We need a seven-drawer tool trolley for garages and small service workshops: five shallow drawers for hand tools, two deep ones, and a top to work on. Fitters carry tools across the floor and lose them, so each tool in the basic socket, spanner, plier and screwdriver kit should have its own place, where a gap shows. One key should lock every drawer. They like several drawers open while they work, but any single drawer, right out at full load with the rest empty, must not tip it over.

Figure on 25 kg per shallow drawer, 30 kg per deep one and 55 kg on top. The longest tool is 500 mm. Shallow drawers take things 50 mm high, deep ones 120 mm, and people must reach the back of each. It parks in a bay 900 mm long and 620 mm deep, with the work surface 850 to 1,100 mm up. Nothing near the floor may stick out more than 75 mm in front of the body, because feet go there. Empty, 75 kg at most. One person pushes it from one end in gloves (50 mm of hand room) and sometimes leans on the handle with 500 N. Floors are oily concrete with 10 mm sills, its bottom corners get knocked against door frames and cars, and it needs brakes. The sides must take our standard tool hooks: 10 mm square holes at 38 mm pitch. It stands beside our cabinets, so black body, red sides and drawers.

We'll sell 3,000 a year, and it should cost us no more than €250 to make. We have a general sheet-metal shop with presses, punching, laser, folding, rolling, welding and paint, and the usual regional suppliers for mouldings, castings, turned parts, tube, wire, springs, foam, rubber, plating and standard hardware.

## Design

**What the loads come to**

- Everything full: 5 x 25 + 2 x 30 + 55 = 240 kg. With the trolley at an estimated 65 kg that is 305 kg, or 3.0 kN.
- Worst drawer: 30 kg in a deep drawer that itself weighs about 4 kg. Right out, its load sits 418 mm ahead of the cabinet's middle.

**Seven drawers in a 620 mm bay**

1. *Drawers 400 mm deep on three-part ball slides.* They come out by their full 400 mm; a two-part slide would leave the back hidden. With 500 mm slides the floor space swept by the castors would grow from 563 to 663 mm, too much for the bay.
2. *Width from the longest tool.* The boxes are 571 mm wide, 566 mm between their hems. Slides, uprights and posts bring the body to 694 x 450 mm.
3. *One pitch of 78 mm, and two pitches for a deep drawer.* This gives 57 and 135 mm inside. The stack takes 702 mm of a 709 mm opening and puts the tray's floor 967 mm up.
4. *Slides rated 35 kg a pair.* Each takes half of the worst drawer, 167 N. Its fixings are 332 mm apart, so the front one bears 167 x (418 + 166) / 332 = 294 N, which a 4 mm steel rivet carries easily.

**A black frame with red sides**

5. *Four folded posts welded between a pan-shaped base and the top tray, with separate side panels.* A single sheet wrapped round sides and back would save joints, but would need masking for two colours on every trolley. Here the frame is coated black, the sides red, and they are riveted together from inside.
6. *Level slots in the slide uprights.* Welded posts scatter. Slots of 7 x 4.3 mm let the rivets find their holes along the depth, and their flanks still carry the drawers.
7. *Powder-coated DC01: 0.8 mm for panels and boxes, 1.2 mm for frame and fronts, 2 mm at the castors.* Stainless would resist the wet as well, but at roughly €2 more per kg on some 50 kg it would eat €100 of the €250.

**Staying upright with a drawer out**

8. *Fixed castors at the far end, braked swivels at the handle.* The 125 mm wheels ease the sills. The front wheels touch down 172 mm ahead of the middle. With the front swivel trailing inward, the tipping line passes the middle at 155 mm.
9. *A fifth wheel under the front.* Taking a cautious 63 kg for the empty trolley, a full deep drawer puts the centre of gravity at (30 x 418 + 4 x 400) / 93 = 152 mm; the body's own offset brings it to about 160 mm. That is inside 172 but outside 155, so a small castor stands 2 mm above the floor and catches the lean.
10. *A short outrigger.* The small wheel reaches 69 mm ahead of the body. At 54 mm it would catch a full deep drawer with only about 10 mm to spare. Catching two full top drawers with this wheel trailing inward would take about 25 mm more, past the 75 mm limit. Ballast for that case would be about 10 kg, all that the mass limit leaves, and would only just balance them. An interlock would forbid the several open drawers that fitters want.
11. *A cross channel above the outrigger.* On a hump the fifth wheel carries the whole front. Full, with a deep drawer out, the centre of gravity is about 56 mm forward: 2,990 x (172 + 56) / (172 + 209) = 1,790 N. The outrigger's sides bear under the front rim and both legs of the channel.
12. *Castor channels from rim to rim.* Welded at both ends to the base's rim, they keep the wheels' load from bending the deck.

**One key for seven drawers**

13. *A lock bar at the back.* Beside the drawers the slides fill the 13.2 mm gap; behind them there are about 41 mm. A rod runs under the top from the lock to a crank of 8 mm throw, which drives the bar down by 2 x 8 x cos 10° = 15.8 mm.
14. *Hooks that drop into catches.* Each starts 5 mm above its catch and goes 10.8 mm in. The slots accept a drawer that is 5.5 mm ajar. The bar is 3 mm S355.
15. *Crank 10 degrees off centre at both ends.* The bar's weight then holds it against the lock's stops. The key comes out only there, so nobody can take it away half turned.

**Hands, knocks and the tool kit**

16. *An oval steel tube in two glass-filled nylon brackets.* Its axis stands 68 mm out, which leaves 58 mm for a glove.
17. *PP bumpers on the base's corners,* 9 mm proud, with ribs that bear on the steel.
18. *Foam inlays in four drawers and on the top.* A die-cut sheet glued to a plain slab makes the pockets without milling, which serves the cost. The slab is 20 mm thick on the top, but only 3 mm in the drawers, where height is short.

**Making it at 3,000 a year**

- Base, posts, back, header, top, channels, outrigger and boxes: laser cut and folded, with no dies to pay off. Flanges need room for the brake's tools.
- Side panels: turret punched with one square tool, then folded.
- Uprights (12,000), fronts (21,000) and catches (21,000): blanked in dies, which these numbers repay.
- Bar guides: progressive die. Lock bar: laser cut, its hooks folded in one stroke. Rod: bent wire. All are zinc plated.
- Grips, brackets and bumpers: injection moulded, with draft.
- Bought: slides, castors, lock, keys, label and fasteners.

**Putting it together**

1. Weld the nuts into channels, outrigger and nut plates, and these plates into the two posts at the handle end. Weld the channels into the base, then the cross channel and outrigger.
2. Stand the posts in the deck's slots; weld on back, header and top. Coat black.
3. Weld uprights to side panels, and fronts and catches to boxes. Coat red.
4. Lean each side in through the front, stand it up and rivet it.
5. Fit lock bar, guides, rod with its bearing, and cylinder.
6. Fit handle, bumpers and castors.
7. Clip the grips onto the drawers, then fit slides and drawers from the bottom up, with their inlays.
8. Stick the label on the header. Put one key in the lock, then wind the ring through both keys. Lay in the top inlay.

**Check against the brief**

- Bay: met, 785 mm long and 563 mm deep with the castors swung outward.
- Work surface: met, 967 mm. The top inlay covers most of it and lifts off.
- Reach near the floor: met, 69 mm.
- Empty mass: estimated 65 kg with inlays; to be weighed.
- Tool sizes: met, 566 mm across, 57 and 135 mm high. Things may stand 10 mm above the rim before they meet the front above, so even on an inlay's 10 mm sheet and 3 mm slab they have 57 + 10 - 3 - 10 = 54 mm. A 20 mm slab would leave them 37 mm.
- Reach to the back: met, 400 mm of travel.
- Drawer loads: to be tested. A deep drawer uses 34 of its slides' 35 kg, and I expect floors to sag 5 to 7 mm.
- 55 kg on top: to be tested.
- One full drawer out: to be tested. By calculation the trolley stays up, but either deep drawer may lean it onto the fifth wheel. The outrigger's last 15 mm bring what is then to spare to about 10 + 15 = 25 mm. A hand pressing on the grip, 435 mm ahead of the fifth wheel, still tips it from 912 N x 25 mm / 435 mm = 52 N. This hazard stays open: ballast low at the back, within the 10 kg that the mass limit leaves, must be worked out before release, and the test includes this hand.
- Several drawers open: missed for full ones, as two can tip the trolley; how much several may hold is still to be worked out. A label on the header says one loaded drawer at a time, and no leaning on it. We must ask the buyer whether that will do or an interlock is wanted after all.
- One key: met for shut drawers; one left well out stays open.
- Tool places: met for sockets, extension bars, spanners, pliers, screwdrivers and a ratchet, which lies behind the spanners.
- Hand room: met, 58 mm.
- 500 N on the handle: to be tested on the brackets. Straight down it doesn't tip the empty trolley: 500 N x 192 mm = 96 N·m, against 618 N x 223 mm = 138 N·m. A hard level pull with the brakes on can tip it, from 138 / 0.914 = 151 N. Instructions to release them before pulling are still to be written, and the buyer has yet to say whether these are enough or the 500 N may also come level.
- Sills: missed from a standstill. At full load the leading pair of main castors needs about 1,500 N x 34 / 52.5 = 970 N even at axle height, more than one person can push. Empty, a level push on the handle tips the trolley over them from about 618 N x 257 / 852 = 186 N, before they climb. Ramps at the sills are to be settled with the buyer, and a run-up tested. Rocking on two wheels at full load puts 305 / 2 = 153 kg on each, 3 kg too much for a 150 kg type, so all four are rated 200 kg. The small castor, rated 1,960 N against 1,790 N, is to be tested.
- Brakes and colours: met.
- Hook holes: pitch met; the coat would narrow 10 mm holes to about 9.8 mm, so the punch is 10.2 mm square; to be tested with the hooks.
- Knocks: to be tested. Along the front the drawers' grips stand about 10 mm further out than the bumpers, and the outrigger's nose about 25 mm. The nose needs a pad of its own, which isn't in the model yet.
- €250: not costed; parts, shop time and coating are to be priced before release. Mild steel, bought mechanisms, large frame parts cut without dies and one upright for all four places serve it.

Other trade-offs: unlocked drawers are held only by the slides' detents, so the trolley is locked before it is moved. Plain lower edges on the lips could cut a hand beside the grip and behind it, so a second press stroke coins them round before folding. The left posts carry unused handle holes, because each post shape serves two corners.

design.py (build123d, millimetres) builds the pieces and their assembly, and ends with product, the parts list, where each made piece names the folder of its shop programs. Its other words: bodies: what moves as one, the first standing still; joins: how the copies of a body hold; joints: a tree, each at 0 in the pose drawn; loops: pins that close a linkage; rolls: how it runs on the floor; order: each copy with the way it comes from, and how far; show: about six seconds of the product at work; along: threaded on before the wire is fixed; carries: the load of its use; yearly: how many are made in a year; spec: the ratings, loads, sizes and flows of such a product. Part 1 of 2:

FILE: design.py
"""Seven-drawer tool trolley: a welded sheet-steel cabinet on castors, with ball slides and a central lock."""
from collections import namedtuple
from math import cos, radians, sin, tan

from build123d import *


# Sheet steel; the inside radius of a bend is one thickness unless given
THIN, FRAME, HEAVY, PLATE = 0.8, 1.2, 2, 3
LAP = 12  # spot-welded flanges
RIVET, RIVET_HOLE, M6_HOLE, M8_HOLE = 4, 4.3, 6.6, 9  # the holes leave room for the coat
RIVET_SLOT = 7  # lies level, under the rivet's head

# Body
HALF_W, HALF_D, CHAMFER = 347, 225, 34
BASE_Z, DECK_Z, HEADER_Z, TRAY_Z, RIM_Z = 155, 207, 916, 966, 980
OPENING_X, PANEL_X, POST_Y = 300, 312, 161
POST_RETURN, POST_TAB, PANEL_FLANGE, PANEL_PLAY = 33, 12, 10, 0.5
BACK_FLANGE, PLUG_HOLE, PLUG_PITCH = 15, 6, 100  # plug welds of the back
PEG_HOLE, PEG_PITCH, PEG_COLUMNS, PEG_ROWS = 10.2, 38, 8, 4  # the coat narrows the holes to 10
PEG_BANDS = [106 + 7 * PEG_PITCH * k for k in range(3)]  # middles, above the deck
HAT_W, HAT_H, STIFFENER_X = 78, 12, 110  # stiffeners of top and back
LABEL_W, LABEL_H, LABEL_T, LABEL_X = 160, 36, 0.3, 190  # on the header, clear of the swinging keys
CHANNEL_W, CHANNEL_BRIM, CROSS_Y, SEAM_GAP = 110, 16, -148, 0.4
CHANNEL_L = 2 * (HALF_D - FRAME - SEAM_GAP)
OUTRIGGER_W, OUTRIGGER_H, OUTRIGGER_L, OUTRIGGER_NOSE = 74, 55, 180, 35

# Drawers, from the top: height in pitches, how far the drawer stands out, how far its slides' middle members do
DRAWERS = [(1, 0, 0), (1, 70, 45), (1, 212, 135), (1, 290, 100), (1, 362, 172), (2, 0, 0), (2, 0, 0)]
PITCH, GAP, RECESS, FIRST_TOP = 78, 4, 6, HEADER_Z - 5
TOPS = [FIRST_TOP - PITCH * sum(d[0] for d in DRAWERS[:k]) for k in range(len(DRAWERS))]
SHUT_Y = -HALF_D + RECESS + FRAME  # back of a shut drawer's front
FRONT_X = OPENING_X - 2
LIP_OUT, LIP_H, LIP_R, LIP_LEAN, LIP_END = 20, 33, 11, 8, 44
LEAN = tan(radians(LIP_LEAN))
GRIP_X, GRIP_WALL, GRIP_LEG = 97, 2, 16
BARB, BARB_L, BARB_X, BARB_DROP, BARB_PLAY = 0.8, 12, 90, 11, 0.6
SLIDE_L, SLIDE_H, SLIDE_W, STAGE = 400, 35, 13.2, 200  # 35 mm full-extension ball slide; the standard gap is 12.7 to 13.5 after coating
SLIDE_X, SLIDE_DROP = OPENING_X - FRAME, 30
SLIDE_T, STOP_Y, MIDDLE_WEB, MIDDLE_H, INNER_H = 1.2, 24, 3, 30, 22
UPRIGHT_Y, UPRIGHT_Z = 166, TOPS[4] - SLIDE_DROP  # rivets of the outer members, and the middle one's height
SIDE_RIVET_Y, SIDE_RIVETS = 200, [PITCH * k for k in (-3.5, -1.5, 1.5, 3.5)]  # upright to post, between the slides
INNER_RIVETS = (46, 174, 334)
BOX_X, BOX_DROP, BOX_LIFT, HEM = SLIDE_X - SLIDE_W, 6, 10, 6
FLOORS = [top + GAP + BOX_LIFT - d[0] * PITCH for d, top in zip(DRAWERS, TOPS)]  # undersides

# Central lock: a crank drives a bar of seven hooks up and down, so the key only gets to its end with all hooks down
LOCK_Z, LOCK_D, LOCK_FLATS, LOCK_L, BEZEL = 949, 19, 16, 22, 3  # standard cam-lock hole, 19 with 16 across flats
KEY_EYE, RING_R = 23, 9
ROD_D, ROD_R, ROD_FLAT, THROW, JOG = 6, 9, 14, 8, 30
PAST_CENTRE = 10  # at both ends of the turn the bar's weight holds the crank against the lock's stop
BAR_W, BAR_HEAD, BAR_PLAY, GUIDE_H, BEARING_H = 40, 7.5, 0.5, 30, 27
STRAP_X, STRAP_RIVET_X = 43, 35  # ends and rivets of the guides and the bearing
HOOK_X, HOOK_L, HOOK_H, HOOK_POINT, HOOK_LEAD, ARM_H, ARM_R = 29, 10, 14, 6, 4, 15, 6
HOOK_GAP, HOOK_CLEAR = 3, 5  # behind a shut drawer and, unlocked, above its catch
CATCH_W, CATCH_REACH, CATCH_PLAY = 30, 23, 5.5  # the play takes in a drawer that has stopped at its detent
BACK_Y = HALF_D - FRAME
SPINE_Y = BACK_Y - HAT_H
BAR_Y = SPINE_Y - BAR_PLAY
ROD_Y = -HALF_D + LOCK_L + 5
ROD_L, CRANK_PIN = BACK_Y - 2 - ROD_Y, 18
PIN_X, PIN_Z = -THROW * sin(radians(PAST_CENTRE)), LOCK_Z + THROW * cos(radians(PAST_CENTRE))
BAR_FOOT_Z = FLOORS[-1] + 12
GUIDES_Z = [FIRST_TOP - 12 - 2 * PITCH * k for k in range(5)]

# Handle and bumpers
TUBE_W, TUBE_H, TUBE_R, TUBE_WALL = 20, 35, 9, 1.5
TUBE_OUT, TUBE_Z = 68, 914
BRACKET_D, BRACKET_WALL, BRACKET_FOOT = 26, 3, 4
HANDLE_Y, HANDLE_SCREWS = 175, (17, -52)
NUT_PLATE_W, NUT_PLATE_L = 22, 95
TUBE_HALF = HANDLE_Y + BRACKET_D / 2 - BRACKET_WALL - 0.1
SOCKET_X, SOCKET_Z = [size / 2 + BRACKET_WALL + 0.5 for size in (TUBE_W, TUBE_H)]
BUMPER_LEG, BUMPER_OUT, BUMPER_WALL, BUMPER_RIVET, BUMPER_RECESS = 90, 9, 2.5, 57, 11
BUMPER_RIB, RIB_PITCH = 1.5, 12

# Castors; the small one clears the floor, and bears only on a hump or once the trolley starts to tip
# The trolley stands with any one loaded drawer right out; like others without an interlock, it is opened one loaded drawer at a time
Castor = namedtuple("Castor", "wheel width height plate centres bolt race")
MAIN = Castor(125, 46, BASE_Z, (114, 100), (84, 72), 8, 72)  # standard 4 x 4.5 inch plate of 2 inch wide castors
SMALL_LIFT = 2  # above the floor
SMALL = Castor(75, 28, BASE_Z - OUTRIGGER_H - SMALL_LIFT, (OUTRIGGER_W, 55), (50, 32), 6, 44)
CASTOR_X, CASTOR_Y, TRAIL, CASTOR_T, AXLE = 257, 172, 34, 3, 10
TYRE, SWIVEL_H, FORK_GAP = 11, 11, 1.5
SMALL_Y, SMALL_TRAIL, PEDAL_TILT = SMALL.plate[1] / 2 - HALF_D - OUTRIGGER_NOSE, 23, 25
M8_WASHER, M6_WASHER, M8_NUT, M6_NUT = 2, 1.6, 6.5, 5  # heights

# Foam inlays
INLAY_W, INLAY_D, TOP_INLAY_Y = 560, 380, -22
INLAY_FLOOR, DRAWER_SLAB, INLAY_SHEET, INLAY_SKIN = 20, 3, 10, 2  # the top's slab and a drawer's, die-cut pocket sheet and the top inlay's black facing foam, glued up
POCKETS = {"Socket": (25.5, 0), "Small socket": (13.5, 0), "Deep socket": (26, 79), "Extension bar": (23, 203),
           "Screwdriver": (23, 183), "Spanner": (9, 178), "Pliers": (52, 172), "Ratchet": (38, 252)}


def row(count, pitch, x, y, turn=0):
    return [Pos(x, y) * Rot(0, 0, turn) * Pos(pitch * (k - (count - 1) / 2), 0) for k in range(count)]


SOCKET_SET = [("Socket", row(16, 33, 0, 166) + row(3, 40, 247.5, 86, 90)), ("Deep socket", row(9, 52, -28, 92)),
              ("Screwdriver", row(1, 0, -100, 15, 90) + row(2, 48, 140, -25, 90)),
              ("Extension bar", row(3, 52, -140, -98, 90) + row(2, 50, 135, -125, 90))]
PLIER_SET = [("Pliers", row(3, 82, -150, -55)), ("Screwdriver", row(6, 46, 125, -25))]
SPANNER_SET = [("Spanner", row(15, 35, 0, -45)), ("Ratchet", row(1, 0, 0, 117, 90))]
BIT_SET = [("Small socket", [place for x in (-150, 150) for y in (-125, -85) for place in row(8, 30, x, y)])]


def folded(t, *corners):
    """Section of a bent sheet that lies left of the way through the corners; a third number is an inside radius."""
    points, edges, ends = [Vector(*c[:2]) for c in corners], [], []
    ways = [(b - a).normalized() for a, b in zip(points, points[1:])]
    lefts = [Vector(-w.Y, w.X) for w in ways]
    for depth in (0, t):
        at, last = points[0] + lefts[0] * depth, points[-1] + lefts[-1] * depth
        ends.append((at, last))
        for corner, point, a, b in zip(corners[1:], points[1:], lefts, lefts[1:]):
            inside = corner[2] if len(corner) > 2 else t
            radius = inside + t if a.cross(b).Z > 0 else -inside
            centre = point + (a + b) * (radius / (1 + a.dot(b)))
            arc = [centre - n * (radius - depth) for n in (a, (a + b).normalized(), b)]
            if (arc[0] - at).length > 1e-6:
                edges.append(Edge.make_line(at, arc[0]))
            edges.append(Edge.make_three_point_arc(*arc))
            at = arc[2]
        edges.append(Edge.make_line(at, last))
    face = Face(Wire(edges + [Edge.make_line(*pair) for pair in zip(*ends)]))
    return face if face.normal_at().Z > 0 else -face


def channel(t, half, depth):
    return folded(t, (-half, depth), (-half, 0), (half, 0), (half, depth))


def hat(t, half, depth, brim):
    """Hangs under its two brims."""
    return folded(t, (-half - brim, -t), (-half, -t), (-half, -depth), (half, -depth), (half, -t), (half + brim, -t))


def low_hat(t, crown, rise, end):
    """A hat with walls at 45 degrees."""
    half = [(crown, -rise), (crown + rise, 0), (end, 0)]
    return folded(t, *half[::-1], *[(-x, y) for x, y in half])


# ---- Body ----

def pan(inset, depth, hemmed=False):
    """A floor within the body's chamfered outline, with a rim on all eight sides; the left and right one may be hemmed."""
    bend, hem_r = 2 * FRAME, FRAME / 2
    hem = [(bend, depth, hem_r), (-FRAME, depth, hem_r), (-FRAME, depth - HEM)]
    with BuildPart() as part:
        with BuildSketch() as floor:
            Rectangle(2 * HALF_W, 2 * HALF_D)
            chamfer(floor.vertices(), CHAMFER)
            offset(amount=-inset - bend, kind=Kind.INTERSECTION)
        extrude(amount=FRAME)
        for edge in floor.edges():
            outward = (edge % 0.5).cross(Axis.Z.direction)
            outward *= 1 if outward.dot(edge @ 0.5) > 0 else -1
            with BuildSketch(Plane(edge @ 0.5, outward, outward.cross(Axis.Z.direction))):
                add(folded(FRAME, (-bend, 0), (bend, 0), *(hem if hemmed and abs(outward.X) > 0.9 else [(bend, depth)])))
            extrude(amount=edge.length / 2 - 0.5, both=True)
    return part.part


def post_tabs(play=0):  # two under each post stand in slots of the deck, and set the width between the slides
    with BuildSketch() as tabs:
        with GridLocations(2 * OPENING_X + FRAME, 2 * HALF_D - POST_RETURN, 2, 2):
            Rectangle(FRAME + play, POST_TAB + play)
        with GridLocations(HALF_W + PANEL_X, 2 * POST_Y + FRAME, 2, 2):
            Rectangle(POST_TAB + play, FRAME + play)
    return tabs.sketch


def make_base():
    with BuildPart() as part:
        add(pan(0, DECK_Z - BASE_Z))
        extrude(post_tabs(0.2), FRAME, mode=Mode.SUBTRACT)
        for plane, half in ((Plane.XZ, HALF_W), (Plane.YZ, HALF_D)):
            with BuildSketch(plane), Locations((0, (DECK_Z - BASE_Z) / 2)), GridLocations(2 * (half - BUMPER_RIVET), 0, 2, 1):
                Circle(RIVET_HOLE / 2)
            extrude(amount=HALF_W, both=True, mode=Mode.SUBTRACT)
    return part.part


def make_top():
    return pan(FRAME, RIM_Z - TRAY_Z, hemmed=True)


def deck_channel(length):
    """Its brims are spot welded under the deck, and stop short of its ends."""
    depth = DECK_Z - FRAME - BASE_Z
    with BuildPart() as part:
        with BuildSketch(Plane.XZ), Locations((0, depth)):
            add(hat(HEAVY, CHANNEL_W / 2, depth, CHANNEL_BRIM))
        extrude(amount=length / 2, both=True)
        with Locations((0, 0, depth)), GridLocations(0, length, 1, 2):
            Box(2 * CHANNEL_W, 2 * (CHANNEL_BRIM + HEAVY), 4 * HEAVY, mode=Mode.SUBTRACT)
    return part.part


def make_base_channel():  # at both ends its legs and crown are MIG welded to the base's rim, and the outer seams dressed flush
    with BuildPart() as part:
        add(deck_channel(CHANNEL_L))
        with GridLocations(0, 2 * CASTOR_Y, 1, 2), GridLocations(*MAIN.centres, 2, 2):
            Hole(M8_HOLE / 2)
    return part.part


def make_cross_channel():  # spans between the base channels; the outrigger's sides bear under both its legs
    return deck_channel(2 * CASTOR_X - CHANNEL_W)


def make_outrigger():
    """The origin is on the small castor's swivel axis."""
    nose = -HALF_D - OUTRIGGER_NOSE - SMALL_Y
    with BuildPart() as part:
        with BuildSketch(Plane.XZ.offset(-nose - OUTRIGGER_L)):
            add(channel(HEAVY, OUTRIGGER_W / 2, OUTRIGGER_H))
        extrude(amount=OUTRIGGER_L - 2 * HEAVY)
        with BuildSketch(Plane.YZ):
            add(folded(HEAVY, (nose + OUTRIGGER_NOSE + HEAVY, OUTRIGGER_H), (nose, OUTRIGGER_H), (nose, 0), (0, 0)))
        extrude(amount=OUTRIGGER_W / 2 - 2 * HEAVY, both=True)
        with Locations((0, nose + HEAVY / 2, OUTRIGGER_H / 2)):  # the nose covers the edges of the sides
            Box(OUTRIGGER_W, HEAVY, OUTRIGGER_H - 6 * HEAVY)
        with GridLocations(*SMALL.centres, 2, 2):
            Hole(M6_HOLE / 2, HEAVY)
    return part.part


def make_post():
    """Front right and rear left; the origin is the cabinet's unchamfered corner."""
    inner, side, height = OPENING_X - HALF_W, HALF_D - POST_Y, RIM_Z - DECK_Z
    with BuildPart() as part:
        with BuildSketch():
            add(folded(FRAME, (inner, POST_RETURN), (inner, 0), (-CHAMFER, 0), (0, CHAMFER), (0, side), (PANEL_X - PANEL_FLANGE - HALF_W, side)))
        extrude(amount=height)
        with BuildSketch(Plane.XY.offset(height)):  # both returns end under the top and carry it
            Rectangle(4 * side, 4 * side)
            with Locations((inner + 2.5 * FRAME, side - 2.5 * FRAME)):
                Rectangle(side, side, align=(Align.MIN, Align.MAX), mode=Mode.SUBTRACT)
        extrude(amount=TRAY_Z - RIM_Z, mode=Mode.SUBTRACT)
        with BuildSketch():
            add(Pos(-HALF_W, HALF_D) * post_tabs())
            Rectangle(4 * side, 4 * side, mode=Mode.INTERSECT)
        extrude(amount=-FRAME)
        with BuildSketch(Plane.YZ.offset(inner)), Locations(*[(HALF_D - SIDE_RIVET_Y, UPRIGHT_Z + z - DECK_Z) for z in SIDE_RIVETS]):
            Circle(RIVET_HOLE / 2)
        extrude(amount=FRAME, mode=Mode.SUBTRACT)
        with Locations(Plane.YZ), Locations(*[(HALF_D - HANDLE_Y, TUBE_Z + z - DECK_Z) for z in HANDLE_SCREWS]):
            Hole(M6_HOLE / 2, FRAME)  # for the handle; at the left end these holes stay empty
    return part.part


def make_mirrored_post():
    return make_post().mirror(Plane.XZ)


def make_nut_plate():  # leads the handle's load to the post's corners
    with BuildPart() as part:
        with BuildSketch(Plane.YZ), Locations((0, sum(HANDLE_SCREWS) / 2)):
            RectangleRounded(NUT_PLATE_W, NUT_PLATE_L, 3)
        extrude(amount=-PLATE)
        with Locations(Plane.YZ), Locations(*[(0, z) for z in HANDLE_SCREWS]):
            Hole(M6_HOLE / 2)
    return part.part


def make_side_panel():
    with BuildPart() as part:
        with BuildSketch(Plane.XY.offset(PANEL_PLAY)):
            add(channel(THIN, POST_Y - PANEL_PLAY, PANEL_FLANGE))
        extrude(amount=TRAY_Z - DECK_Z - 4 * PANEL_PLAY)
        with BuildSketch(Plane.XZ), Locations(*[(0, z) for z in PEG_BANDS]), GridLocations(PEG_PITCH, PEG_PITCH, PEG_COLUMNS, PEG_ROWS):
            Rectangle(PEG_HOLE, PEG_HOLE)  # standard tool-hook grid, 10 square at 38
        extrude(amount=-THIN, mode=Mode.SUBTRACT)
    return part.part


def make_upright():  # a Z, spot welded to the side panel and riveted to the post, with a slide's rivet hole at every pitch
    step, reach = UPRIGHT_Y - POST_Y + 6, PANEL_X - THIN - SLIDE_X
    with BuildPart() as part:
        with BuildSketch():
            add(folded(FRAME, (FRAME, UPRIGHT_Y - SIDE_RIVET_Y - 2 * RIVET), (FRAME, step), (reach, step), (reach, step + LAP + 3)))
        extrude(amount=4 * PITCH + SLIDE_DROP, both=True)
        with Locations(Plane.YZ), GridLocations(0, PITCH, 1, 9):
            Hole(RIVET_HOLE / 2)
        with BuildSketch(Plane.YZ), Locations(*[(UPRIGHT_Y - SIDE_RIVET_Y, z) for z in SIDE_RIVETS]):
            SlotOverall(RIVET_SLOT, RIVET_HOLE)  # takes up the scatter of the welded posts
        extrude(amount=FRAME, mode=Mode.SUBTRACT)
    return part.part


def make_back():  # its flanges are plug welded to the posts from inside the cabinet
    height = TRAY_Z - DECK_Z
    with BuildPart() as part:
        with BuildSketch():
            add(channel(THIN, OPENING_X, BACK_FLANGE))
        extrude(amount=height)
        Box(2 * OPENING_X - 5 * THIN, THIN, RIM_Z - DECK_Z, align=(Align.CENTER, Align.MIN, Align.MIN))
        with Locations(Plane.YZ), Locations((BACK_FLANGE / 2 + THIN, height / 2)), GridLocations(0, PLUG_PITCH, 1, 8):
            Hole(PLUG_HOLE / 2)
    return part.part


def make_spine():  # stiffens the back and carries the lock bar
    with BuildPart() as part:
        with BuildSketch(Plane.XY.offset(DECK_Z + 5 - LOCK_Z)):
            add(low_hat(HEAVY, STRAP_X + HEAVY, HAT_H - HEAVY, STRAP_X + HAT_H + LAP))
        extrude(amount=TRAY_Z - DECK_Z - 6)
        with Locations(Plane.XZ):
            Hole(THROW + ROD_D / 2 + 1.5)  # the crank's tip turns in here
            with Locations(*[(0, z - LOCK_Z) for z in (*GUIDES_Z, LOCK_Z)]), GridLocations(2 * STRAP_RIVET_X, 0, 2, 1):
                Hole(RIVET_HOLE / 2)
    return part.part


def make_top_stiffener():
    with BuildPart() as part:
        with BuildSketch(Plane.XZ):
            add(hat(FRAME, HAT_W / 2, HAT_H, LAP))
        extrude(amount=HALF_D - 5, both=True)
    return part.part


def lock_section(play=0):
    with BuildSketch() as section:
        Circle((LOCK_D + play) / 2)
        Rectangle(LOCK_FLATS + play, 2 * LOCK_D, mode=Mode.INTERSECT)
    return section.sketch


def make_header():
    with BuildPart() as part:
        with BuildSketch(Plane.YZ):
            add(folded(FRAME, (0, RIM_Z - LOCK_Z), (0, HEADER_Z - LOCK_Z), (LAP, HEADER_Z - LOCK_Z)))
        extrude(amount=OPENING_X, both=True)
        with BuildSketch(Plane.XZ):
            add(lock_section(0.4))
        extrude(amount=-FRAME, mode=Mode.SUBTRACT)
    return part.part


def make_label():  # says one loaded drawer at a time, and no leaning on it
    with BuildPart() as part:
        with BuildSketch(Plane.XZ):
            RectangleRounded(LABEL_W, LABEL_H, 3)
        extrude(amount=LABEL_T)
    return part.part


# ---- Drawers: the origin is the middle of the front's upper rear edge ----

def make_box(pitches):
    floor, rim, hem_r, bend = GAP + BOX_LIFT - pitches * PITCH, -BOX_DROP, THIN / 2, 2 * THIN

    def hemmed_wall(at):
        return [(at, floor), (at, rim, hem_r), (at - 3 * THIN, rim, hem_r), (at - 3 * THIN, rim - HEM)]

    with BuildPart() as part:
        with BuildSketch(Plane.XZ.offset(-bend - THIN)):  # floor and sides
            add(folded(THIN, *[(-x, *rest) for x, *rest in hemmed_wall(BOX_X)[::-1]], *hemmed_wall(BOX_X)))
        extrude(amount=2 * (bend + THIN) - SLIDE_L)
        with BuildSketch(Plane.YZ):  # front lap and back
            add(folded(THIN, (0, floor + LAP), (0, floor), *hemmed_wall(SLIDE_L)))
        extrude(amount=BOX_X - 2 * bend, both=True)
        with BuildSketch(Plane.XY.offset(floor + LAP + 2)):  # the sides' tabs lap the front and the back
            add(folded(THIN, (BOX_X - LAP - 3, 0), (BOX_X, 0), (BOX_X, SLIDE_L + THIN + 0.1), (BOX_X - LAP - 3, SLIDE_L + THIN + 0.1)))
            mirror(about=Plane.YZ)
        extrude(amount=rim - floor - LAP - HEM - 4)
        with Locations(Plane.YZ), Locations(*[(y, -SLIDE_DROP) for y in INNER_RIVETS]):
            Hole(RIVET_HOLE / 2)
    return part.part


SKIRT = Plane((0, -LIP_OUT, 0), (1, 0, 0), (0, -1, LEAN))  # outer face of the lip's straight part


def round_ends(half, start, edge):
    """What is cut from both lower corners of a lip, in the plane of its skirt."""
    with BuildSketch(SKIRT) as corners:
        with BuildLine():
            TangentArc((half - LIP_END, -edge), (half, -start), tangent=(1, 0))
            Polyline((half, -start), (half + 1, -start), (half + 1, -edge - 5), (0, -edge - 5), (0, -edge), (half - LIP_END, -edge))
        make_face()
        mirror(about=Plane.YZ)
    return corners.sketch


def make_front(pitches):  # the lip's lower edges are coined round before folding, which is left out
    bottom = GAP - pitches * PITCH
    with BuildPart() as part:
        with BuildSketch(Plane.YZ):
            add(folded(FRAME, (LAP, bottom + FRAME), (0, bottom + FRAME), (0, 0), (-LIP_OUT, 0, LIP_R), (-LIP_OUT - LIP_H * LEAN, -LIP_H)))
        extrude(amount=FRONT_X, both=True)
        extrude(round_ends(FRONT_X, LIP_R, LIP_H), 2, both=True, mode=Mode.SUBTRACT)
        with BuildSketch(Plane.XZ), Locations((0, BARB_PLAY - BARB_DROP)), GridLocations(2 * BARB_X, 0, 2, 1):
            RectangleRounded(BARB_L + 2, 5, 0.6, align=(Align.CENTER, Align.MAX))  # for the grip's barbs
        extrude(amount=FRAME, mode=Mode.SUBTRACT)
    return part.part


def grip_section():
    return folded(GRIP_WALL, (-LIP_OUT - LIP_H * LEAN, -LIP_H), (-LIP_OUT, 0, LIP_R + FRAME), (0, 0, 1), (GRIP_LEG * tan(radians(1)), -GRIP_LEG))

def make_grip():
    """A saddle over the lip; two barbs on its rear leg snap into the front."""
    with BuildPart() as part:
        with BuildSketch(Plane.YZ):
            add(grip_section())
        extrude(amount=GRIP_X + 1, both=True)
        with BuildSketch(Plane.XZ):
            Polygon((GRIP_X + 0.2, 3), (-GRIP_X - 0.2, 3), (1 - GRIP_X, -LIP_H), (GRIP_X - 1, -LIP_H), align=None)
        extrude(amount=2 * LIP_OUT, both=True, mode=Mode.INTERSECT)
        extrude(round_ends(GRIP_X, LIP_R, LIP_H - 0.5), 3, both=True, mode=Mode.SUBTRACT)
        with BuildSketch(Plane.YZ.offset(BARB_X), Plane.YZ.offset(-BARB_X)):
            Polygon((1, -BARB_DROP), (-BARB, -BARB_DROP), (-BARB, -BARB_DROP - 1), (1, 0.5 - GRIP_LEG), align=None)
        extrude(amount=BARB_L / 2, both=True)
    return part.part


def make_catch():  # a tongue, half of it lapped under the floor; the origin is the drawer's lower rear edge
    with BuildPart() as part:
        with BuildSketch():
            RectangleRounded(CATCH_W, 2 * CATCH_REACH, 3)
            RectangleRounded(10, HOOK_GAP + HOOK_L + CATCH_PLAY, 1, align=(Align.CENTER, Align.MIN), mode=Mode.SUBTRACT)
        extrude(amount=-HEAVY)
    return part.part

# ---- Ball slide, bought: x = 0 on the upright, y = 0 at the front; balls and cages simplified ----

def block(x0, x1, y0, y1, height, z=0):
    return Solid.make_box(x1 - x0, y1 - y0, height, Plane((x0, y0, z - height / 2)))


def make_slide_outer():
    with BuildPart() as part:
        add(block(-10, 0, 0, SLIDE_L, SLIDE_H))
        fillet(part.edges().filter_by(Axis.Y).group_by(Axis.X)[-1], 2)
        add(block(-10, -SLIDE_T, 0, SLIDE_L - 2, MIDDLE_H + 0.2), mode=Mode.SUBTRACT)
        add(block(0.2 - MIDDLE_WEB, 0, STOP_Y - 4, STOP_Y, 4, 9))  # stop
        with BuildSketch(Plane.YZ):
            with Locations((-SHUT_Y - UPRIGHT_Y, 0)):
                Circle(RIVET_HOLE / 2)
            with Locations((-SHUT_Y + UPRIGHT_Y, 0)):
                SlotOverall(RIVET_SLOT, RIVET_HOLE)  # takes up the scatter of the welded uprights
        extrude(amount=-SLIDE_T, mode=Mode.SUBTRACT)
    return part.part


def make_slide_middle():
    with BuildPart() as part:
        add(block(-11, -MIDDLE_WEB, STOP_Y - 10, SLIDE_L - 2, MIDDLE_H))
        fillet(part.edges().filter_by(Axis.Y), 1.5)
        for x, y in ((-MIDDLE_WEB - SLIDE_T, SLIDE_L - 4), (-7, SLIDE_L)):
            add(block(-SLIDE_W, x, 0, y, INNER_H + 0.2), mode=Mode.SUBTRACT)
        add(block(-MIDDLE_WEB, -1.4, STOP_Y + STAGE, STOP_Y + STAGE + 4, 4, 9))  # stop
        with BuildSketch(Plane.YZ), Locations((-SHUT_Y, 0)), GridLocations(2 * UPRIGHT_Y, 0, 2, 1):
            SlotOverall(20, 10)  # the way in for the outer member's rivets
        extrude(amount=-SLIDE_W, mode=Mode.SUBTRACT)
    return part.part


def make_slide_stop():
    with BuildPart() as part:
        add([block(-7.5, -MIDDLE_WEB, 1, STOP_Y - 10, INNER_H - 3), block(-7.5, -MIDDLE_WEB - SLIDE_T, 1, STOP_Y, INNER_H - 3)])
    return part.part


def make_slide_buffer():  # the hold-in detent: its rubber head squeezes past the inner member's dimples
    with BuildPart() as part:
        with BuildSketch(Plane.YZ.offset(-7.2)), Locations((SLIDE_L - 9, 0)):
            SlotOverall(18, 5, rotation=90)
            Rectangle(7, 12, align=(Align.MIN, Align.CENTER))
        extrude(amount=-3)
    return part.part


def make_slide_inner():
    with BuildPart() as part:
        add(block(-SLIDE_W, -6, 1, SLIDE_L - 4, INNER_H))
        add(block(SLIDE_T - SLIDE_W, 0, 0, SLIDE_L, INNER_H - 2 * SLIDE_T), mode=Mode.SUBTRACT)
        with BuildSketch(Plane.YZ.offset(-6)):
            with Locations((STOP_Y + STAGE + 2, 0)):
                Rectangle(4, 8)  # stop
            with Locations((SLIDE_L - 6.4, 0)), GridLocations(0, INNER_H - 3, 1, 2):
                Circle(1.4)  # dimples
        extrude(amount=6 - SLIDE_W)
        with BuildSketch(Plane.YZ), Locations(*[(y, 0) for y in INNER_RIVETS]):
            Circle(RIVET_HOLE / 2)
            with Locations((-17, 0)):
                SlotOverall(12, 4.5)
        extrude(amount=-SLIDE_W, mode=Mode.SUBTRACT)
    return part.part


# ---- Lock ----

def make_lock_rod():
    jog_end = ROD_L - CRANK_PIN
    neck = ROD_FLAT + 1.2 * ROD_D
    with BuildPart() as part:
        with BuildLine(Plane.YZ):
            FilletPolyline((neck, 0), (jog_end - THROW / tan(radians(JOG)), 0), (jog_end, -THROW), (ROD_L, -THROW), radius=ROD_R)
        with BuildSketch(Plane.XZ.offset(-neck)) as wire:
            Circle(ROD_D / 2)
        sweep()
        with BuildSketch(Plane.XZ.offset(-ROD_FLAT)) as blade:  # the plug's slot drives this flat
            Rectangle(1.96 * ROD_D, 0.4 * ROD_D, rotation=-PAST_CENTRE)
        extrude(amount=ROD_FLAT)
        loft([blade.sketch.face(), wire.sketch.face()])
    return part.part


def make_lock_bar():  # the origin is on the crank pin's axis
    nose, flank = SHUT_Y + SLIDE_L + HOOK_GAP - BAR_Y, HOOK_POINT - HOOK_H
    arms = [floor + HOOK_CLEAR + HOOK_H - PIN_Z for floor in FLOORS]
    with BuildPart() as part:
        with BuildSketch(Plane.XZ):
            with Locations((0, BAR_HEAD)):
                RectangleRounded(BAR_W, PIN_Z + BAR_HEAD - BAR_FOOT_Z, 3, align=(Align.CENTER, Align.MAX))
            SlotOverall(2 * THROW + ROD_D + 4, ROD_D + 0.4, mode=Mode.SUBTRACT)  # the crank pin runs in here
        extrude(amount=PLATE)
        with BuildSketch(*[Plane.XY.offset(z) for z in arms]):
            add(folded(PLATE, (HOOK_X + PLATE / 2, nose), (HOOK_X + PLATE / 2, 0, ARM_R), (0, 0)))
        extrude(amount=ARM_H)
        with BuildSketch(Plane.YZ.offset(HOOK_X)), Locations(*[(nose, z) for z in arms]):
            # The point draws in a drawer that is up to 9 mm ajar; one further out stops the key, or stays plainly open
            Polygon((0, 0), (0, flank), (HOOK_LEAD, -HOOK_H), (HOOK_L - HOOK_LEAD, -HOOK_H), (HOOK_L, flank), (HOOK_L, 0), align=None)
        extrude(amount=PLATE / 2, both=True)
    return part.part


def make_bar_guide():
    with BuildPart() as part:
        with BuildSketch():
            add(low_hat(HEAVY, BAR_W / 2 + BAR_PLAY, PLATE + 2 * BAR_PLAY, STRAP_X))
        extrude(amount=GUIDE_H / 2, both=True)
        with Locations(Plane.XZ), GridLocations(2 * STRAP_RIVET_X, 0, 2, 1):
            Hole(RIVET_HOLE / 2)
    return part.part


def make_rod_bearing():
    half = BAR_W / 2 + 1 + HEAVY
    with BuildPart() as part:
        with BuildSketch():
            add(hat(HEAVY, half, BEARING_H, STRAP_X - half))
        extrude(amount=12, both=True)
        with BuildSketch(Plane.XZ):
            Circle(ROD_D / 2 + 0.25)
            SlotOverall(2 * ROD_D + 3, 4.4)  # lets the rod's flat through
            with GridLocations(2 * STRAP_RIVET_X, 0, 2, 1):
                Circle(RIVET_HOLE / 2)
        extrude(amount=BEARING_H, mode=Mode.SUBTRACT)
    return part.part


def make_lock_body():
    with BuildPart() as part:
        with BuildSketch(Plane.XZ):
            Circle(11.5)
        extrude(amount=BEZEL)
        chamfer(part.edges().sort_by(Axis.Y)[0], 1.5)
        with BuildSketch(Plane.XZ):
            add(lock_section())
        extrude(amount=-LOCK_L)
        with Locations(Plane.XZ.offset(BEZEL)):
            CounterBoreHole(6.05, 6.55, BEZEL)
    return part.part


def make_lock_plug():
    with BuildPart() as part:
        with BuildSketch(Plane.XZ.offset(BEZEL)):
            Circle(6.5)
        extrude(amount=-BEZEL)
        with BuildSketch(Plane.XZ):
            Circle(6)
        extrude(amount=-LOCK_L - 1)
        with BuildSketch(Plane.XZ.offset(-LOCK_L - 0.1)):  # the driver, which also retains the plug
            Circle(7.8)
        extrude(amount=-15)
        add(block(-6.1, 6.1, LOCK_L + 3.5, 2 * LOCK_L, 2.8), mode=Mode.SUBTRACT)  # takes the rod's flat
        add(block(-1.1, 1.1, -BEZEL, 16 - BEZEL, 6.2), mode=Mode.SUBTRACT)  # keyway
    return part.part


def make_key():
    """The origin is its eye."""
    with BuildPart() as part:
        with BuildSketch(Plane.YZ):
            with Locations((6, 0)):
                RectangleRounded(23, 21, 9)
            Circle(3, mode=Mode.SUBTRACT)
        extrude(amount=1.5, both=True)
        add(block(-1, 1, 10, KEY_EYE + 16, 6))
    return part.part


def make_key_ring():
    with BuildPart() as part:
        Torus(RING_R, 0.7, rotation=(90, 0, 0))
    return part.part


# ---- Handle and bumpers ----

def make_handle_tube():
    with BuildPart() as part:
        with BuildSketch(Plane.XZ):
            RectangleRounded(TUBE_W, TUBE_H, TUBE_R)
            offset(amount=-TUBE_WALL, mode=Mode.SUBTRACT)
        extrude(amount=TUBE_HALF, both=True)
    return part.part


def bracket_outline():
    tip = TUBE_OUT + SOCKET_X
    with BuildSketch() as outline:
        with BuildLine():
            rim = FilletPolyline((-1, -65), (12, -65), (42, -33), (tip, 4 - SOCKET_Z), (tip, SOCKET_Z + 5), (30, 10), (9, 28), (-1, 28),
                                 radius=[8, 50, 12.5, 12.5, 12, 6])
            Line(rim @ 1, rim @ 0)
        make_face()
    return outline.sketch


def bracket_hollows():
    seat = BRACKET_FOOT - 0.2  # the draft makes this up at the screws
    with BuildPart() as part:
        with BuildSketch():
            add(bracket_outline())
            offset(amount=-BRACKET_WALL)
            Rectangle(2 * seat, 3 * TUBE_OUT, mode=Mode.SUBTRACT)
            with Locations((0, -12), (0, -32)):  # ribs
                Rectangle(2 * TUBE_OUT, 2, rotation=18, mode=Mode.SUBTRACT)
            with Locations((TUBE_OUT, 0)):
                RectangleRounded(TUBE_W + 5, TUBE_H + 5, TUBE_R + 2.5, mode=Mode.SUBTRACT)
            offset(amount=-0.8, mode=Mode.REPLACE)
            offset(amount=0.8, mode=Mode.REPLACE)  # rounds the corners
            with Locations((TUBE_OUT, 0)):
                RectangleRounded(TUBE_W + 0.5, TUBE_H + 0.5, TUBE_R + 0.25)  # the coated tube wedges tight in its taper
            with Locations(*[(seat, y) for y in HANDLE_SCREWS]):
                Rectangle(28, 13, align=(Align.MIN, Align.CENTER))  # way in for screw and key
        extrude(amount=BRACKET_D - BRACKET_WALL, taper=0.6)
    return part.part


def make_front_bracket():
    """A ribbed shell, open toward the tube at z = 0; its foot stands on x = 0."""
    tip, top = TUBE_OUT + SOCKET_X - 6, SOCKET_Z - 6
    with BuildPart() as part:
        extrude(bracket_outline(), BRACKET_D, taper=1)
        split(bisect_by=Plane.YZ)
        add(bracket_hollows(), mode=Mode.SUBTRACT)
        with BuildSketch(Plane.XY.offset(BRACKET_D)) as panel:  # sunk panel with two ridges
            Polygon((5, -59), (10, -59), (40, -27), (tip, -17), (tip, top), (TUBE_OUT - 8, top), (30, 3), (5, 0), align=None)
            fillet(panel.vertices(), 2)
            with Locations((38, -6), (34, -19)):
                SlotOverall(42, 3, rotation=22, mode=Mode.SUBTRACT)
        extrude(amount=-1, mode=Mode.SUBTRACT)
        with Locations(Plane.YZ), Locations(*[(y, BRACKET_D / 2) for y in HANDLE_SCREWS]):
            Hole(M6_HOLE / 2, BRACKET_FOOT)
    return part.part


def make_rear_bracket():
    return make_front_bracket().mirror(Plane.XZ)


BUMPER_HOLES = [Plane((-BUMPER_RIVET, 0, 0), z_dir=(0, -1, 0)), Plane((0, BUMPER_RIVET, 0), z_dir=(1, 0, 0))]
CORNER = Plane((-CHAMFER / 2, CHAMFER / 2, 0), (1, 1, 0), (1, -1, 0))  # the face of the base's chamfer


def barrel(inset):
    """A crowned pad round the base's corner that runs out in a ramp at each end."""
    half, leg = (DECK_Z - BASE_Z) / 2 + 1 - inset, BUMPER_LEG - 2 * inset
    crest, edge = BUMPER_OUT - inset, BUMPER_OUT / 2 - 0.7 * inset
    with BuildPart() as part:
        for z, out in ((-half, edge), (0, crest), (half, edge)):
            side = [(-leg - 3, 2), (-leg + 1.5 * out, -out), (-CHAMFER + out * tan(radians(22.5)), -out)]
            with BuildSketch(Plane.XY.offset(z)) as plan:
                Polygon(*side, *[(-y, -x) for x, y in side[::-1]], align=None)
                fillet(plan.vertices().sort_by_distance((0, 0))[:4], out + 3)
        loft()
        with BuildSketch(CORNER.offset(-BUMPER_LEG / 2)):
            Rectangle(2 * BUMPER_LEG, 2 * half + 0.4)
        extrude(amount=BUMPER_LEG, taper=1, mode=Mode.INTERSECT)  # draft on the upper and lower edge
    return part.part


def base_corner():
    with BuildPart() as part:
        with BuildSketch():
            Polygon((-HALF_W, 0), (-CHAMFER, 0), (0, CHAMFER), (0, HALF_W), align=None)
        extrude(amount=DECK_Z - BASE_Z, both=True)
    return part.part


def make_bumper():
    """The origin is the cabinet's unchamfered corner, at half the base's height."""
    with BuildPart() as rib:  # takes a knock to the steel of the corner
        for out, length, thickness in ((-1, 46, BUMPER_RIB - 0.4), (BUMPER_OUT, 68, BUMPER_RIB)):
            with BuildSketch(CORNER.offset(out)):
                Rectangle(length, thickness)
        loft()
    with BuildPart() as hollow:
        add(barrel(BUMPER_WALL))
        with Locations(*[(0, 0, k * RIB_PITCH) for k in (-1, 0, 1)]):
            add(rib.part, mode=Mode.SUBTRACT)
        with BuildSketch(*[hole.offset(BUMPER_OUT) for hole in BUMPER_HOLES]):
            Circle(BUMPER_RECESS / 2 + 2)  # rivet bosses
        extrude(amount=-BUMPER_OUT - 1, taper=1, mode=Mode.SUBTRACT)
    with BuildPart() as part:
        add(barrel(0))
        add([hollow.part, base_corner()], mode=Mode.SUBTRACT)
        with Locations(*[hole.offset(BUMPER_OUT) for hole in BUMPER_HOLES]):
            CounterBoreHole(RIVET_HOLE / 2, BUMPER_RECESS / 2, BUMPER_OUT - BUMPER_WALL, BUMPER_OUT + 1)
    return part.part


# ---- Castors, bought: z = 0 is the top of the plate; wheels and pedal are built about the axle ----

def make_castor_plate(castor, race=True):
    with BuildPart() as part:
        with BuildSketch():
            RectangleRounded(*castor.plate, 6)
            with GridLocations(*castor.centres, 2, 2):
                Circle(castor.bolt / 2 + 0.5, mode=Mode.SUBTRACT)
        extrude(amount=-CASTOR_T)
        if race:
            Cylinder(castor.race / 2, SWIVEL_H, align=(Align.CENTER, Align.CENTER, Align.MAX))
    return part.part


def make_fork(castor, trail, top=-SWIVEL_H):
    wheel, width, height, *_, race = castor
    axle_z, inside, crown = wheel / 2 - height, width / 2 + FORK_GAP, race / 2
    with BuildPart() as part:
        with BuildSketch(Plane.XZ) as leg:
            Polygon((crown, top), (-crown, top), (1 - crown, top - 14), (0.8 * trail - 0.6 * crown, axle_z - 12), (trail + 0.4 * crown, axle_z - 12), align=None)
            fillet(leg.vertices().group_by(Axis.Y)[0], 11)
        extrude(amount=inside + CASTOR_T, both=True)
        add(block(-wheel, wheel, -inside, inside, height, top - CASTOR_T - height / 2), mode=Mode.SUBTRACT)
        with Locations(Plane.XZ), Locations((trail, axle_z)):
            Cylinder(AXLE / 2, 2 * (inside + CASTOR_T + 3))
        with BuildSketch(Plane.XZ.offset(inside + CASTOR_T + 2), Plane.XZ.offset(-inside - CASTOR_T - 4)), Locations((trail, axle_z)):
            RegularPolygon(7.5, 6)
        extrude(amount=4)
    return part.part


def make_fixed_fork():
    with BuildPart() as part:
        add(make_castor_plate(MAIN, race=False))
        add(make_fork(MAIN, 0, top=0))
    return part.part


def make_wheel(castor, covered=False):
    wheel, width = castor.wheel, castor.width
    with BuildPart(Plane.XZ) as part:
        Cylinder(wheel / 2, width)
        fillet(part.edges().filter_by(GeomType.CIRCLE), 7)
        if covered:
            with Locations((0, 0, width / 2), (0, 0, -width / 2)):
                Cylinder(wheel / 2 - TYRE, 4, mode=Mode.SUBTRACT)
        else:
            Cylinder(AXLE, width + 2.6)
        Hole(AXLE if covered else AXLE / 2 + 0.05)
    return part.part


def make_wheel_centre():
    """Hub with a bright five twin-spoke face on each side."""
    rim, width = MAIN.wheel / 2 - TYRE, MAIN.width
    with BuildPart(Plane.XZ) as part:
        with BuildSketch(Plane.XZ.offset(width / 2 - 2), Plane.XZ.offset(-width / 2)):
            Circle(rim)
            with PolarLocations(33, 5, 54):
                Trapezoid(22, 22, 69, rotation=90, mode=Mode.SUBTRACT)
            with PolarLocations(33, 5, 90):
                Trapezoid(7, 24, 86, rotation=90, mode=Mode.SUBTRACT)
        extrude(amount=2)
        Cylinder(AXLE, width + 2.6)
        Hole(AXLE / 2 + 0.05)
    return part.part


def make_pedal():
    with BuildPart() as part:
        with BuildSketch(Plane.XZ):
            Rectangle(92, 12)
            Circle(13)
            Circle(AXLE / 2 + 0.05, mode=Mode.SUBTRACT)
        extrude(amount=2)
        with Locations((-37, -8, 5), (37, -8, 5)):  # treads
            Box(18, 16, 2)
    return part.part


# ---- Fasteners ----

def make_rivet(grip):
    """Blind rivet as set: it has no shoulder, and its tail is drawn up against the sheets as thick as they come."""
    with BuildPart() as part:
        with BuildSketch(Plane.XZ):
            Polygon((0, 1.3), (0, -grip - 3), (RIVET / 2, -grip - 3), (3, -grip), (RIVET / 2, -grip), (RIVET / 2, 0), (RIVET, 0), (2.5, 1.3), align=None)
        revolve(axis=Axis.Z)
    return part.part


def make_nut(d, flats, height, sides):
    with BuildPart() as part:
        with BuildSketch():
            RegularPolygon(flats / 2, sides, rotation=180 / sides, major_radius=False)
            Circle(d / 2, mode=Mode.SUBTRACT)
        extrude(amount=height)
    return part.part


def make_bolt(d, length, flats, head):
    with BuildPart() as part:
        with BuildSketch():
            RegularPolygon(flats / 2, 6, major_radius=False)
        extrude(amount=head)
        Cylinder(d / 2, length, align=(Align.CENTER, Align.CENTER, Align.MAX))
    return part.part


def make_handle_screw():
    with BuildPart() as part:
        Cylinder(5, 6, align=(Align.CENTER, Align.CENTER, Align.MIN))
        Cylinder(3, 16, align=(Align.CENTER, Align.CENTER, Align.MAX))
        with BuildSketch(Plane.XY.offset(6)):
            RegularPolygon(2.5, 6, major_radius=False)
        extrude(amount=-3.3, mode=Mode.SUBTRACT)
    return part.part


def make_washer(bore, outside, height):
    with BuildPart() as part:
        Cylinder(outside / 2, height, align=(Align.CENTER, Align.CENTER, Align.MIN))
        Hole(bore / 2)
    return part.part


# ---- Foam inlays, and the tools that they hold, which lie along y on z = 0 ----

def make_inlay_layer(thickness, layout=()):
    with BuildPart() as part:
        with BuildSketch():
            Rectangle(INLAY_W, INLAY_D)
            for tool, places in layout:
                width, length = POCKETS[tool]
                with Locations(*places):
                    if length:
                        RectangleRounded(width, length, 2, mode=Mode.SUBTRACT)
                        SlotOverall(width + 14, 18, mode=Mode.SUBTRACT)  # finger notch
                    else:
                        Circle(width / 2, mode=Mode.SUBTRACT)
        extrude(amount=thickness)
    return part.part


def make_socket(d, length, lying=False):
    end = Plane((0, length / 2, d / 2), z_dir=(0, -1, 0)) if lying else Plane.XY
    with BuildPart() as part:
        with BuildSketch(end):
            Circle(d / 2)
            Rectangle(d / 2, d / 2, mode=Mode.SUBTRACT)
        extrude(amount=length)
        with BuildSketch(end.offset(length)):
            RegularPolygon(0.42 * d, 6)
        extrude(amount=-length / 2, mode=Mode.SUBTRACT)
    return part.part


def make_round_tool(*profile):
    with BuildPart() as part:
        axis = Axis((0, 0, max(r for r, _ in profile)), (0, 1, 0))
        with BuildSketch(Plane(axis.position)):
            Polygon((0, profile[0][1]), *profile, (0, profile[-1][1]), align=None)
        revolve(axis=axis)
    return part.part


def make_spanner():
    with BuildPart() as part:
        with BuildSketch(Plane.YZ), Locations((0, 13)):
            Rectangle(150, 12)
            with GridLocations(150, 0, 2, 1):
                Circle(13)
                RegularPolygon(9, 6, mode=Mode.SUBTRACT)
        extrude(amount=4, both=True)
    return part.part


def make_ratchet():
    with BuildPart() as part:
        with BuildSketch():
            with Locations((0, -9)):
                SlotOverall(232, 16, rotation=90)
            with Locations((0, 107)):
                Circle(18)
        extrude(amount=16)
        with Locations((0, 107, 16)):  # square drive
            Box(12.5, 12.5, 12, align=(Align.CENTER, Align.CENTER, Align.MIN))
    return part.part


def make_pliers():
    half = [(3, 85), (12, 48), (9, 28), (25, -25), (23, -85), (14, -85), (15, -27)]
    with BuildPart() as part:
        with BuildSketch() as outline:
            Polygon(*[(-x, y) for x, y in half], (0, 20), *half[::-1], align=None)
            fillet(outline.vertices(), 2)
        extrude(amount=12)
    return part.part


def stowed(tool):
    """The inlay and the pocket of each copy of a tool: the top's inlay first, then the drawers' downward."""
    layouts = (SOCKET_SET, PLIER_SET, PLIER_SET, SPANNER_SET, BIT_SET)
    return [(k, place) for k, layout in enumerate(layouts) for name, places in layout if name == tool for place in places]


def facing(at, way):
    return Plane(at, z_dir=way).location


def copies(piece, places):
    return [place * piece for place in places]


if __name__ == "__main__":
    half_turns = [Rot(0, 0, 0), Rot(0, 0, 180)]
    sides = [Pos(SLIDE_X, 0, -SLIDE_DROP), Pos(-SLIDE_X, 0, -SLIDE_DROP) * Rot(0, 180, 0)]
    drawers = [Pos(0, SHUT_Y - out, top) for (_, out, _), top in zip(DRAWERS, TOPS)]
    outers = [Pos(0, SHUT_Y, top) * side for top in TOPS for side in sides]
    middles = [Pos(0, SHUT_Y - out, top) * side for (_, _, out), top in zip(DRAWERS, TOPS) for side in sides]
    inners = [drawer * side for drawer in drawers for side in sides]
    slide_holes = [slide * facing((-SLIDE_T, y - SHUT_Y, 0), (-1, 0, 0)) for slide in outers for y in (-UPRIGHT_Y, UPRIGHT_Y)]
    side_holes = [turn * facing((SLIDE_X, y, UPRIGHT_Z + z), (-1, 0, 0)) for turn in half_turns for y in (-SIDE_RIVET_Y, SIDE_RIVET_Y) for z in SIDE_RIVETS]
    bumpers = [Pos(x * HALF_W, y * HALF_D, (BASE_Z + DECK_Z) / 2) * Rot(0, 0, 90 * k) for k, (x, y) in enumerate([(1, -1), (1, 1), (-1, 1), (-1, -1)])]
    handle_holes = [(y, TUBE_Z + z) for y in (-HANDLE_Y, HANDLE_Y) for z in HANDLE_SCREWS]
    swivels, fixed = [[Pos(x, y, BASE_Z) for y in (-CASTOR_Y, CASTOR_Y)] for x in (CASTOR_X, -CASTOR_X)]
    axles = [Pos(x, y, MAIN.wheel / 2) for x in (CASTOR_X + TRAIL, -CASTOR_X) for y in (-CASTOR_Y, CASTOR_Y)]
    small = Pos(0, SMALL_Y, BASE_Z - OUTRIGGER_H)

    small_axle = small * Pos(0, -SMALL_TRAIL, SMALL.wheel / 2 - SMALL.height) * Rot(0, 0, -90)
    main_holes = [castor * hole for castor in swivels + fixed for hole in GridLocations(*MAIN.centres, 2, 2)]
    small_holes = [small * hole for hole in GridLocations(*SMALL.centres, 2, 2)]
    m6_nuts = [hole * Pos(0, 0, HEAVY) for hole in small_holes] + [facing((HALF_W - FRAME - PLATE, y, z), (-1, 0, 0)) for y, z in handle_holes]
    under_plate = Pos(0, 0, -CASTOR_T) * Rot(180, 0, 0)
    lock = Pos(0, -HALF_D, LOCK_Z)
    eye = lock * Pos(0, -BEZEL - KEY_EYE, 0)
    inlays = [Pos(0, TOP_INLAY_Y, TRAY_Z + FRAME)] + [drawer * Pos(0, SLIDE_L / 2, GAP + BOX_LIFT + THIN - PITCH) for drawer in drawers[1:5]]
    pockets = [inlay * Pos(0, 0, DRAWER_SLAB if k else INLAY_FLOOR) for k, inlay in enumerate(inlays)]
    tools = {tool: [pockets[k] * place for k, place in stowed(tool)] for tool in POCKETS}
    assembly = Compound(children=[
        Pos(0, 0, DECK_Z) * Rot(180, 0, 0) * make_base(),  # Base-1
        *copies(make_base_channel(), [Pos(x, 0, BASE_Z) for x in (CASTOR_X, -CASTOR_X)]),  # Base channel
        Pos(0, CROSS_Y, BASE_Z) * Rot(0, 0, 90) * make_cross_channel(),  # Cross channel-1
        small * make_outrigger(),  # Outrigger-1

        *copies(make_post(), [turn * Pos(HALF_W, -HALF_D, DECK_Z) for turn in half_turns]),  # Post
        *copies(make_mirrored_post(), [turn * Pos(HALF_W, HALF_D, DECK_Z) for turn in half_turns]),  # Mirrored post
        *copies(make_side_panel(), [turn * Pos(PANEL_X, 0, DECK_Z) * Rot(0, 0, 90) for turn in half_turns]),  # Side panel
        *copies(make_upright(), [turn * Pos(SLIDE_X, 0, UPRIGHT_Z) * Rot(flip, 0, 0) * Pos(0, -UPRIGHT_Y, 0) for turn in half_turns for flip in (0, 180)]),  # Upright
        Pos(0, BACK_Y + THIN, DECK_Z) * Rot(0, 0, 180) * make_back(),  # Back-1
        Pos(0, BACK_Y, LOCK_Z) * make_spine(),  # Spine-1
        lock * make_header(),  # Header-1
        lock * Pos(LABEL_X, 0, 0) * make_label(),  # Label-1
        Pos(0, 0, TRAY_Z) * make_top(),  # Top-1
        *copies(make_top_stiffener(), [Pos(x, 0, TRAY_Z) for x in (STIFFENER_X, -STIFFENER_X)]),  # Top stiffener
        *copies(make_box(1), drawers[:5]),  # Shallow box
        *copies(make_box(2), drawers[5:]),  # Deep box
        *copies(make_front(1), drawers[:5]),  # Shallow front
        *copies(make_front(2), drawers[5:]),  # Deep front
        *copies(make_grip(), drawers),  # Grip
        *copies(make_catch(), [Pos(HOOK_X, SHUT_Y + SLIDE_L - out, floor) for (_, out, _), floor in zip(DRAWERS, FLOORS)]),  # Catch
        *copies(make_slide_outer(), outers),  # Slide outer
        *copies(make_slide_middle(), middles),  # Slide middle
        *copies(make_slide_stop(), middles),  # Slide stop
        *copies(make_slide_buffer(), outers),  # Slide buffer
        *copies(make_slide_inner(), inners),  # Slide inner
        *copies(make_rivet(SLIDE_T + THIN), [slide * facing((SLIDE_T - SLIDE_W, y, 0), (1, 0, 0)) for slide in inners for y in INNER_RIVETS]),  # Drawer rivet
        *copies(make_rivet(2 * FRAME), slide_holes + side_holes),  # Frame rivet
        *copies(make_rivet(2 * HEAVY), [facing((x, SPINE_Y - HEAVY, z), (0, -1, 0)) for z in (LOCK_Z, *GUIDES_Z) for x in (-STRAP_RIVET_X, STRAP_RIVET_X)]),  # Guide rivet
        lock * make_lock_body(),  # Lock body-1
        lock * make_lock_plug(),  # Lock plug-1
        lock * Pos(0, FRAME, 0) * Rot(-90, 0, 0) * make_nut(LOCK_D, 22, 4, 6),  # Lock nut-1
        *copies(make_key(), [eye, eye * Pos(0, 0, -2 * RING_R - 3) * Rot(0, 0, -30) * Rot(-90, 0, 0)]),  # Key
        eye * Pos(0, 0, -RING_R - 2) * make_key_ring(),  # Key ring-1
        Pos(0, ROD_Y, LOCK_Z) * Rot(0, 180 - PAST_CENTRE, 0) * make_lock_rod(),  # Lock rod-1
        Pos(0, BAR_Y, PIN_Z) * make_lock_bar(),  # Lock bar-1
        *copies(make_bar_guide(), [Pos(0, SPINE_Y, z) for z in GUIDES_Z]),  # Bar guide
        Pos(0, SPINE_Y, LOCK_Z) * make_rod_bearing(),  # Rod bearing-1
        Pos(HALF_W + TUBE_OUT, 0, TUBE_Z) * make_handle_tube(),  # Handle tube-1
        Pos(HALF_W, BRACKET_D / 2 - HANDLE_Y, TUBE_Z) * Rot(90, 0, 0) * make_front_bracket(),  # Front bracket-1
        Pos(HALF_W, HANDLE_Y - BRACKET_D / 2, TUBE_Z) * Rot(-90, 0, 0) * make_rear_bracket(),  # Rear bracket-1
        *copies(make_washer(6.4, 12, M6_WASHER), [facing((HALF_W + BRACKET_FOOT, y, z), (1, 0, 0)) for y, z in handle_holes]),  # Handle washer
        *copies(make_handle_screw(), [facing((HALF_W + BRACKET_FOOT + M6_WASHER, y, z), (1, 0, 0)) for y, z in handle_holes]),  # Handle screw
        *copies(make_nut_plate(), [Pos(HALF_W - FRAME, y, TUBE_Z) for y in (-HANDLE_Y, HANDLE_Y)]),  # Nut plate
        *copies(make_bumper(), bumpers),  # Bumper
        *copies(make_rivet(BUMPER_WALL + FRAME), [bumper * hole.offset(BUMPER_WALL).location for bumper in bumpers for hole in BUMPER_HOLES]),  # Bumper rivet
        *copies(make_castor_plate(MAIN), swivels),  # Swivel plate
        *copies(make_fork(MAIN, TRAIL), swivels),  # Swivel fork
        *copies(make_fixed_fork(), fixed),  # Fixed fork
        *copies(make_wheel(MAIN, covered=True), axles[:2]),  # Swivel wheel
        *copies(make_wheel(MAIN, covered=True), axles[2:]),  # Fixed wheel
        *copies(make_wheel_centre(), axles[:2]),  # Swivel hub
        *copies(make_wheel_centre(), axles[2:]),  # Fixed hub
        *copies(make_pedal(), [axle * Pos(0, -MAIN.width / 2 - FORK_GAP - CASTOR_T, 0) * Rot(0, -PEDAL_TILT, 0) for axle in axles[:2]]),  # Brake pedal
        small * make_castor_plate(SMALL),  # Small plate-1
        small * Rot(0, 0, -90) * make_fork(SMALL, SMALL_TRAIL),  # Small fork-1
        small_axle * make_wheel(SMALL),  # Small wheel-1
        *copies(make_nut(8, 14, M8_NUT, 4), [hole * Pos(0, 0, HEAVY) for hole in main_holes]),  # Weld nut M8
        *copies(make_nut(6, 10, M6_NUT, 4), m6_nuts),  # Weld nut M6
        *copies(make_washer(8.2, 14.8, M8_WASHER), [hole * under_plate for hole in main_holes]),  # Lock washer M8
        *copies(make_washer(6.2, 11.8, M6_WASHER), [hole * under_plate for hole in small_holes]),  # Lock washer M6
        *copies(make_bolt(8, 16, 13, 5.3), [hole * under_plate * Pos(0, 0, M8_WASHER) for hole in main_holes]),  # Bolt M8
        *copies(make_bolt(6, 14, 10, 4), [hole * under_plate * Pos(0, 0, M6_WASHER) for hole in small_holes]),  # Bolt M6
        inlays[0] * make_inlay_layer(INLAY_FLOOR),  # Inlay floor-1
        *copies(make_inlay_layer(DRAWER_SLAB), inlays[1:]),  # Drawer slab
        pockets[0] * make_inlay_layer(INLAY_SHEET, SOCKET_SET),  # Socket sheet-1
        pockets[0] * Pos(0, 0, INLAY_SHEET) * make_inlay_layer(INLAY_SKIN, SOCKET_SET),  # Socket skin-1
        *copies(make_inlay_layer(INLAY_SHEET, PLIER_SET), pockets[1:3]),  # Plier sheet
        pockets[3] * make_inlay_layer(INLAY_SHEET, SPANNER_SET),  # Spanner sheet-1
        pockets[4] * make_inlay_layer(INLAY_SHEET, BIT_SET),  # Bit sheet-1
        *copies(make_socket(25, 28), tools["Socket"]),  # Socket
        *copies(make_socket(13, 25), tools["Small socket"]),  # Small socket
        *copies(make_socket(25, 77, lying=True), tools["Deep socket"]),  # Deep socket
        *copies(make_round_tool((11, -100), (11, -72), (8, -64), (8, 72), (11, 78), (11, 86), (6, 86), (6, 100)), tools["Extension bar"]),  # Extension bar
        *copies(make_round_tool((7, -90), (11, -84), (11, -20), (8, -8), (10, 5), (3, 8), (3, 82), (1, 90)), tools["Screwdriver"]),  # Screwdriver
        *copies(make_spanner(), tools["Spanner"]),  # Spanner
        *copies(make_pliers(), tools["Pliers"]),  # Pliers
        tools["Ratchet"][0] * make_ratchet(),  # Ratchet-1
    ])


def named(piece, *numbers):
    return [f"{piece}-{n}" for n in numbers]


def run(piece, count, group=0):
    """The names in one of a piece's equal groups of copies."""
    return named(piece, *range(group * count + 1, (group + 1) * count + 1))


def made(material, finish, *pieces):
    return {p: {"folder": p.lower().replace(" ", "_"), "material": material, "finish": finish} for p in pieces}
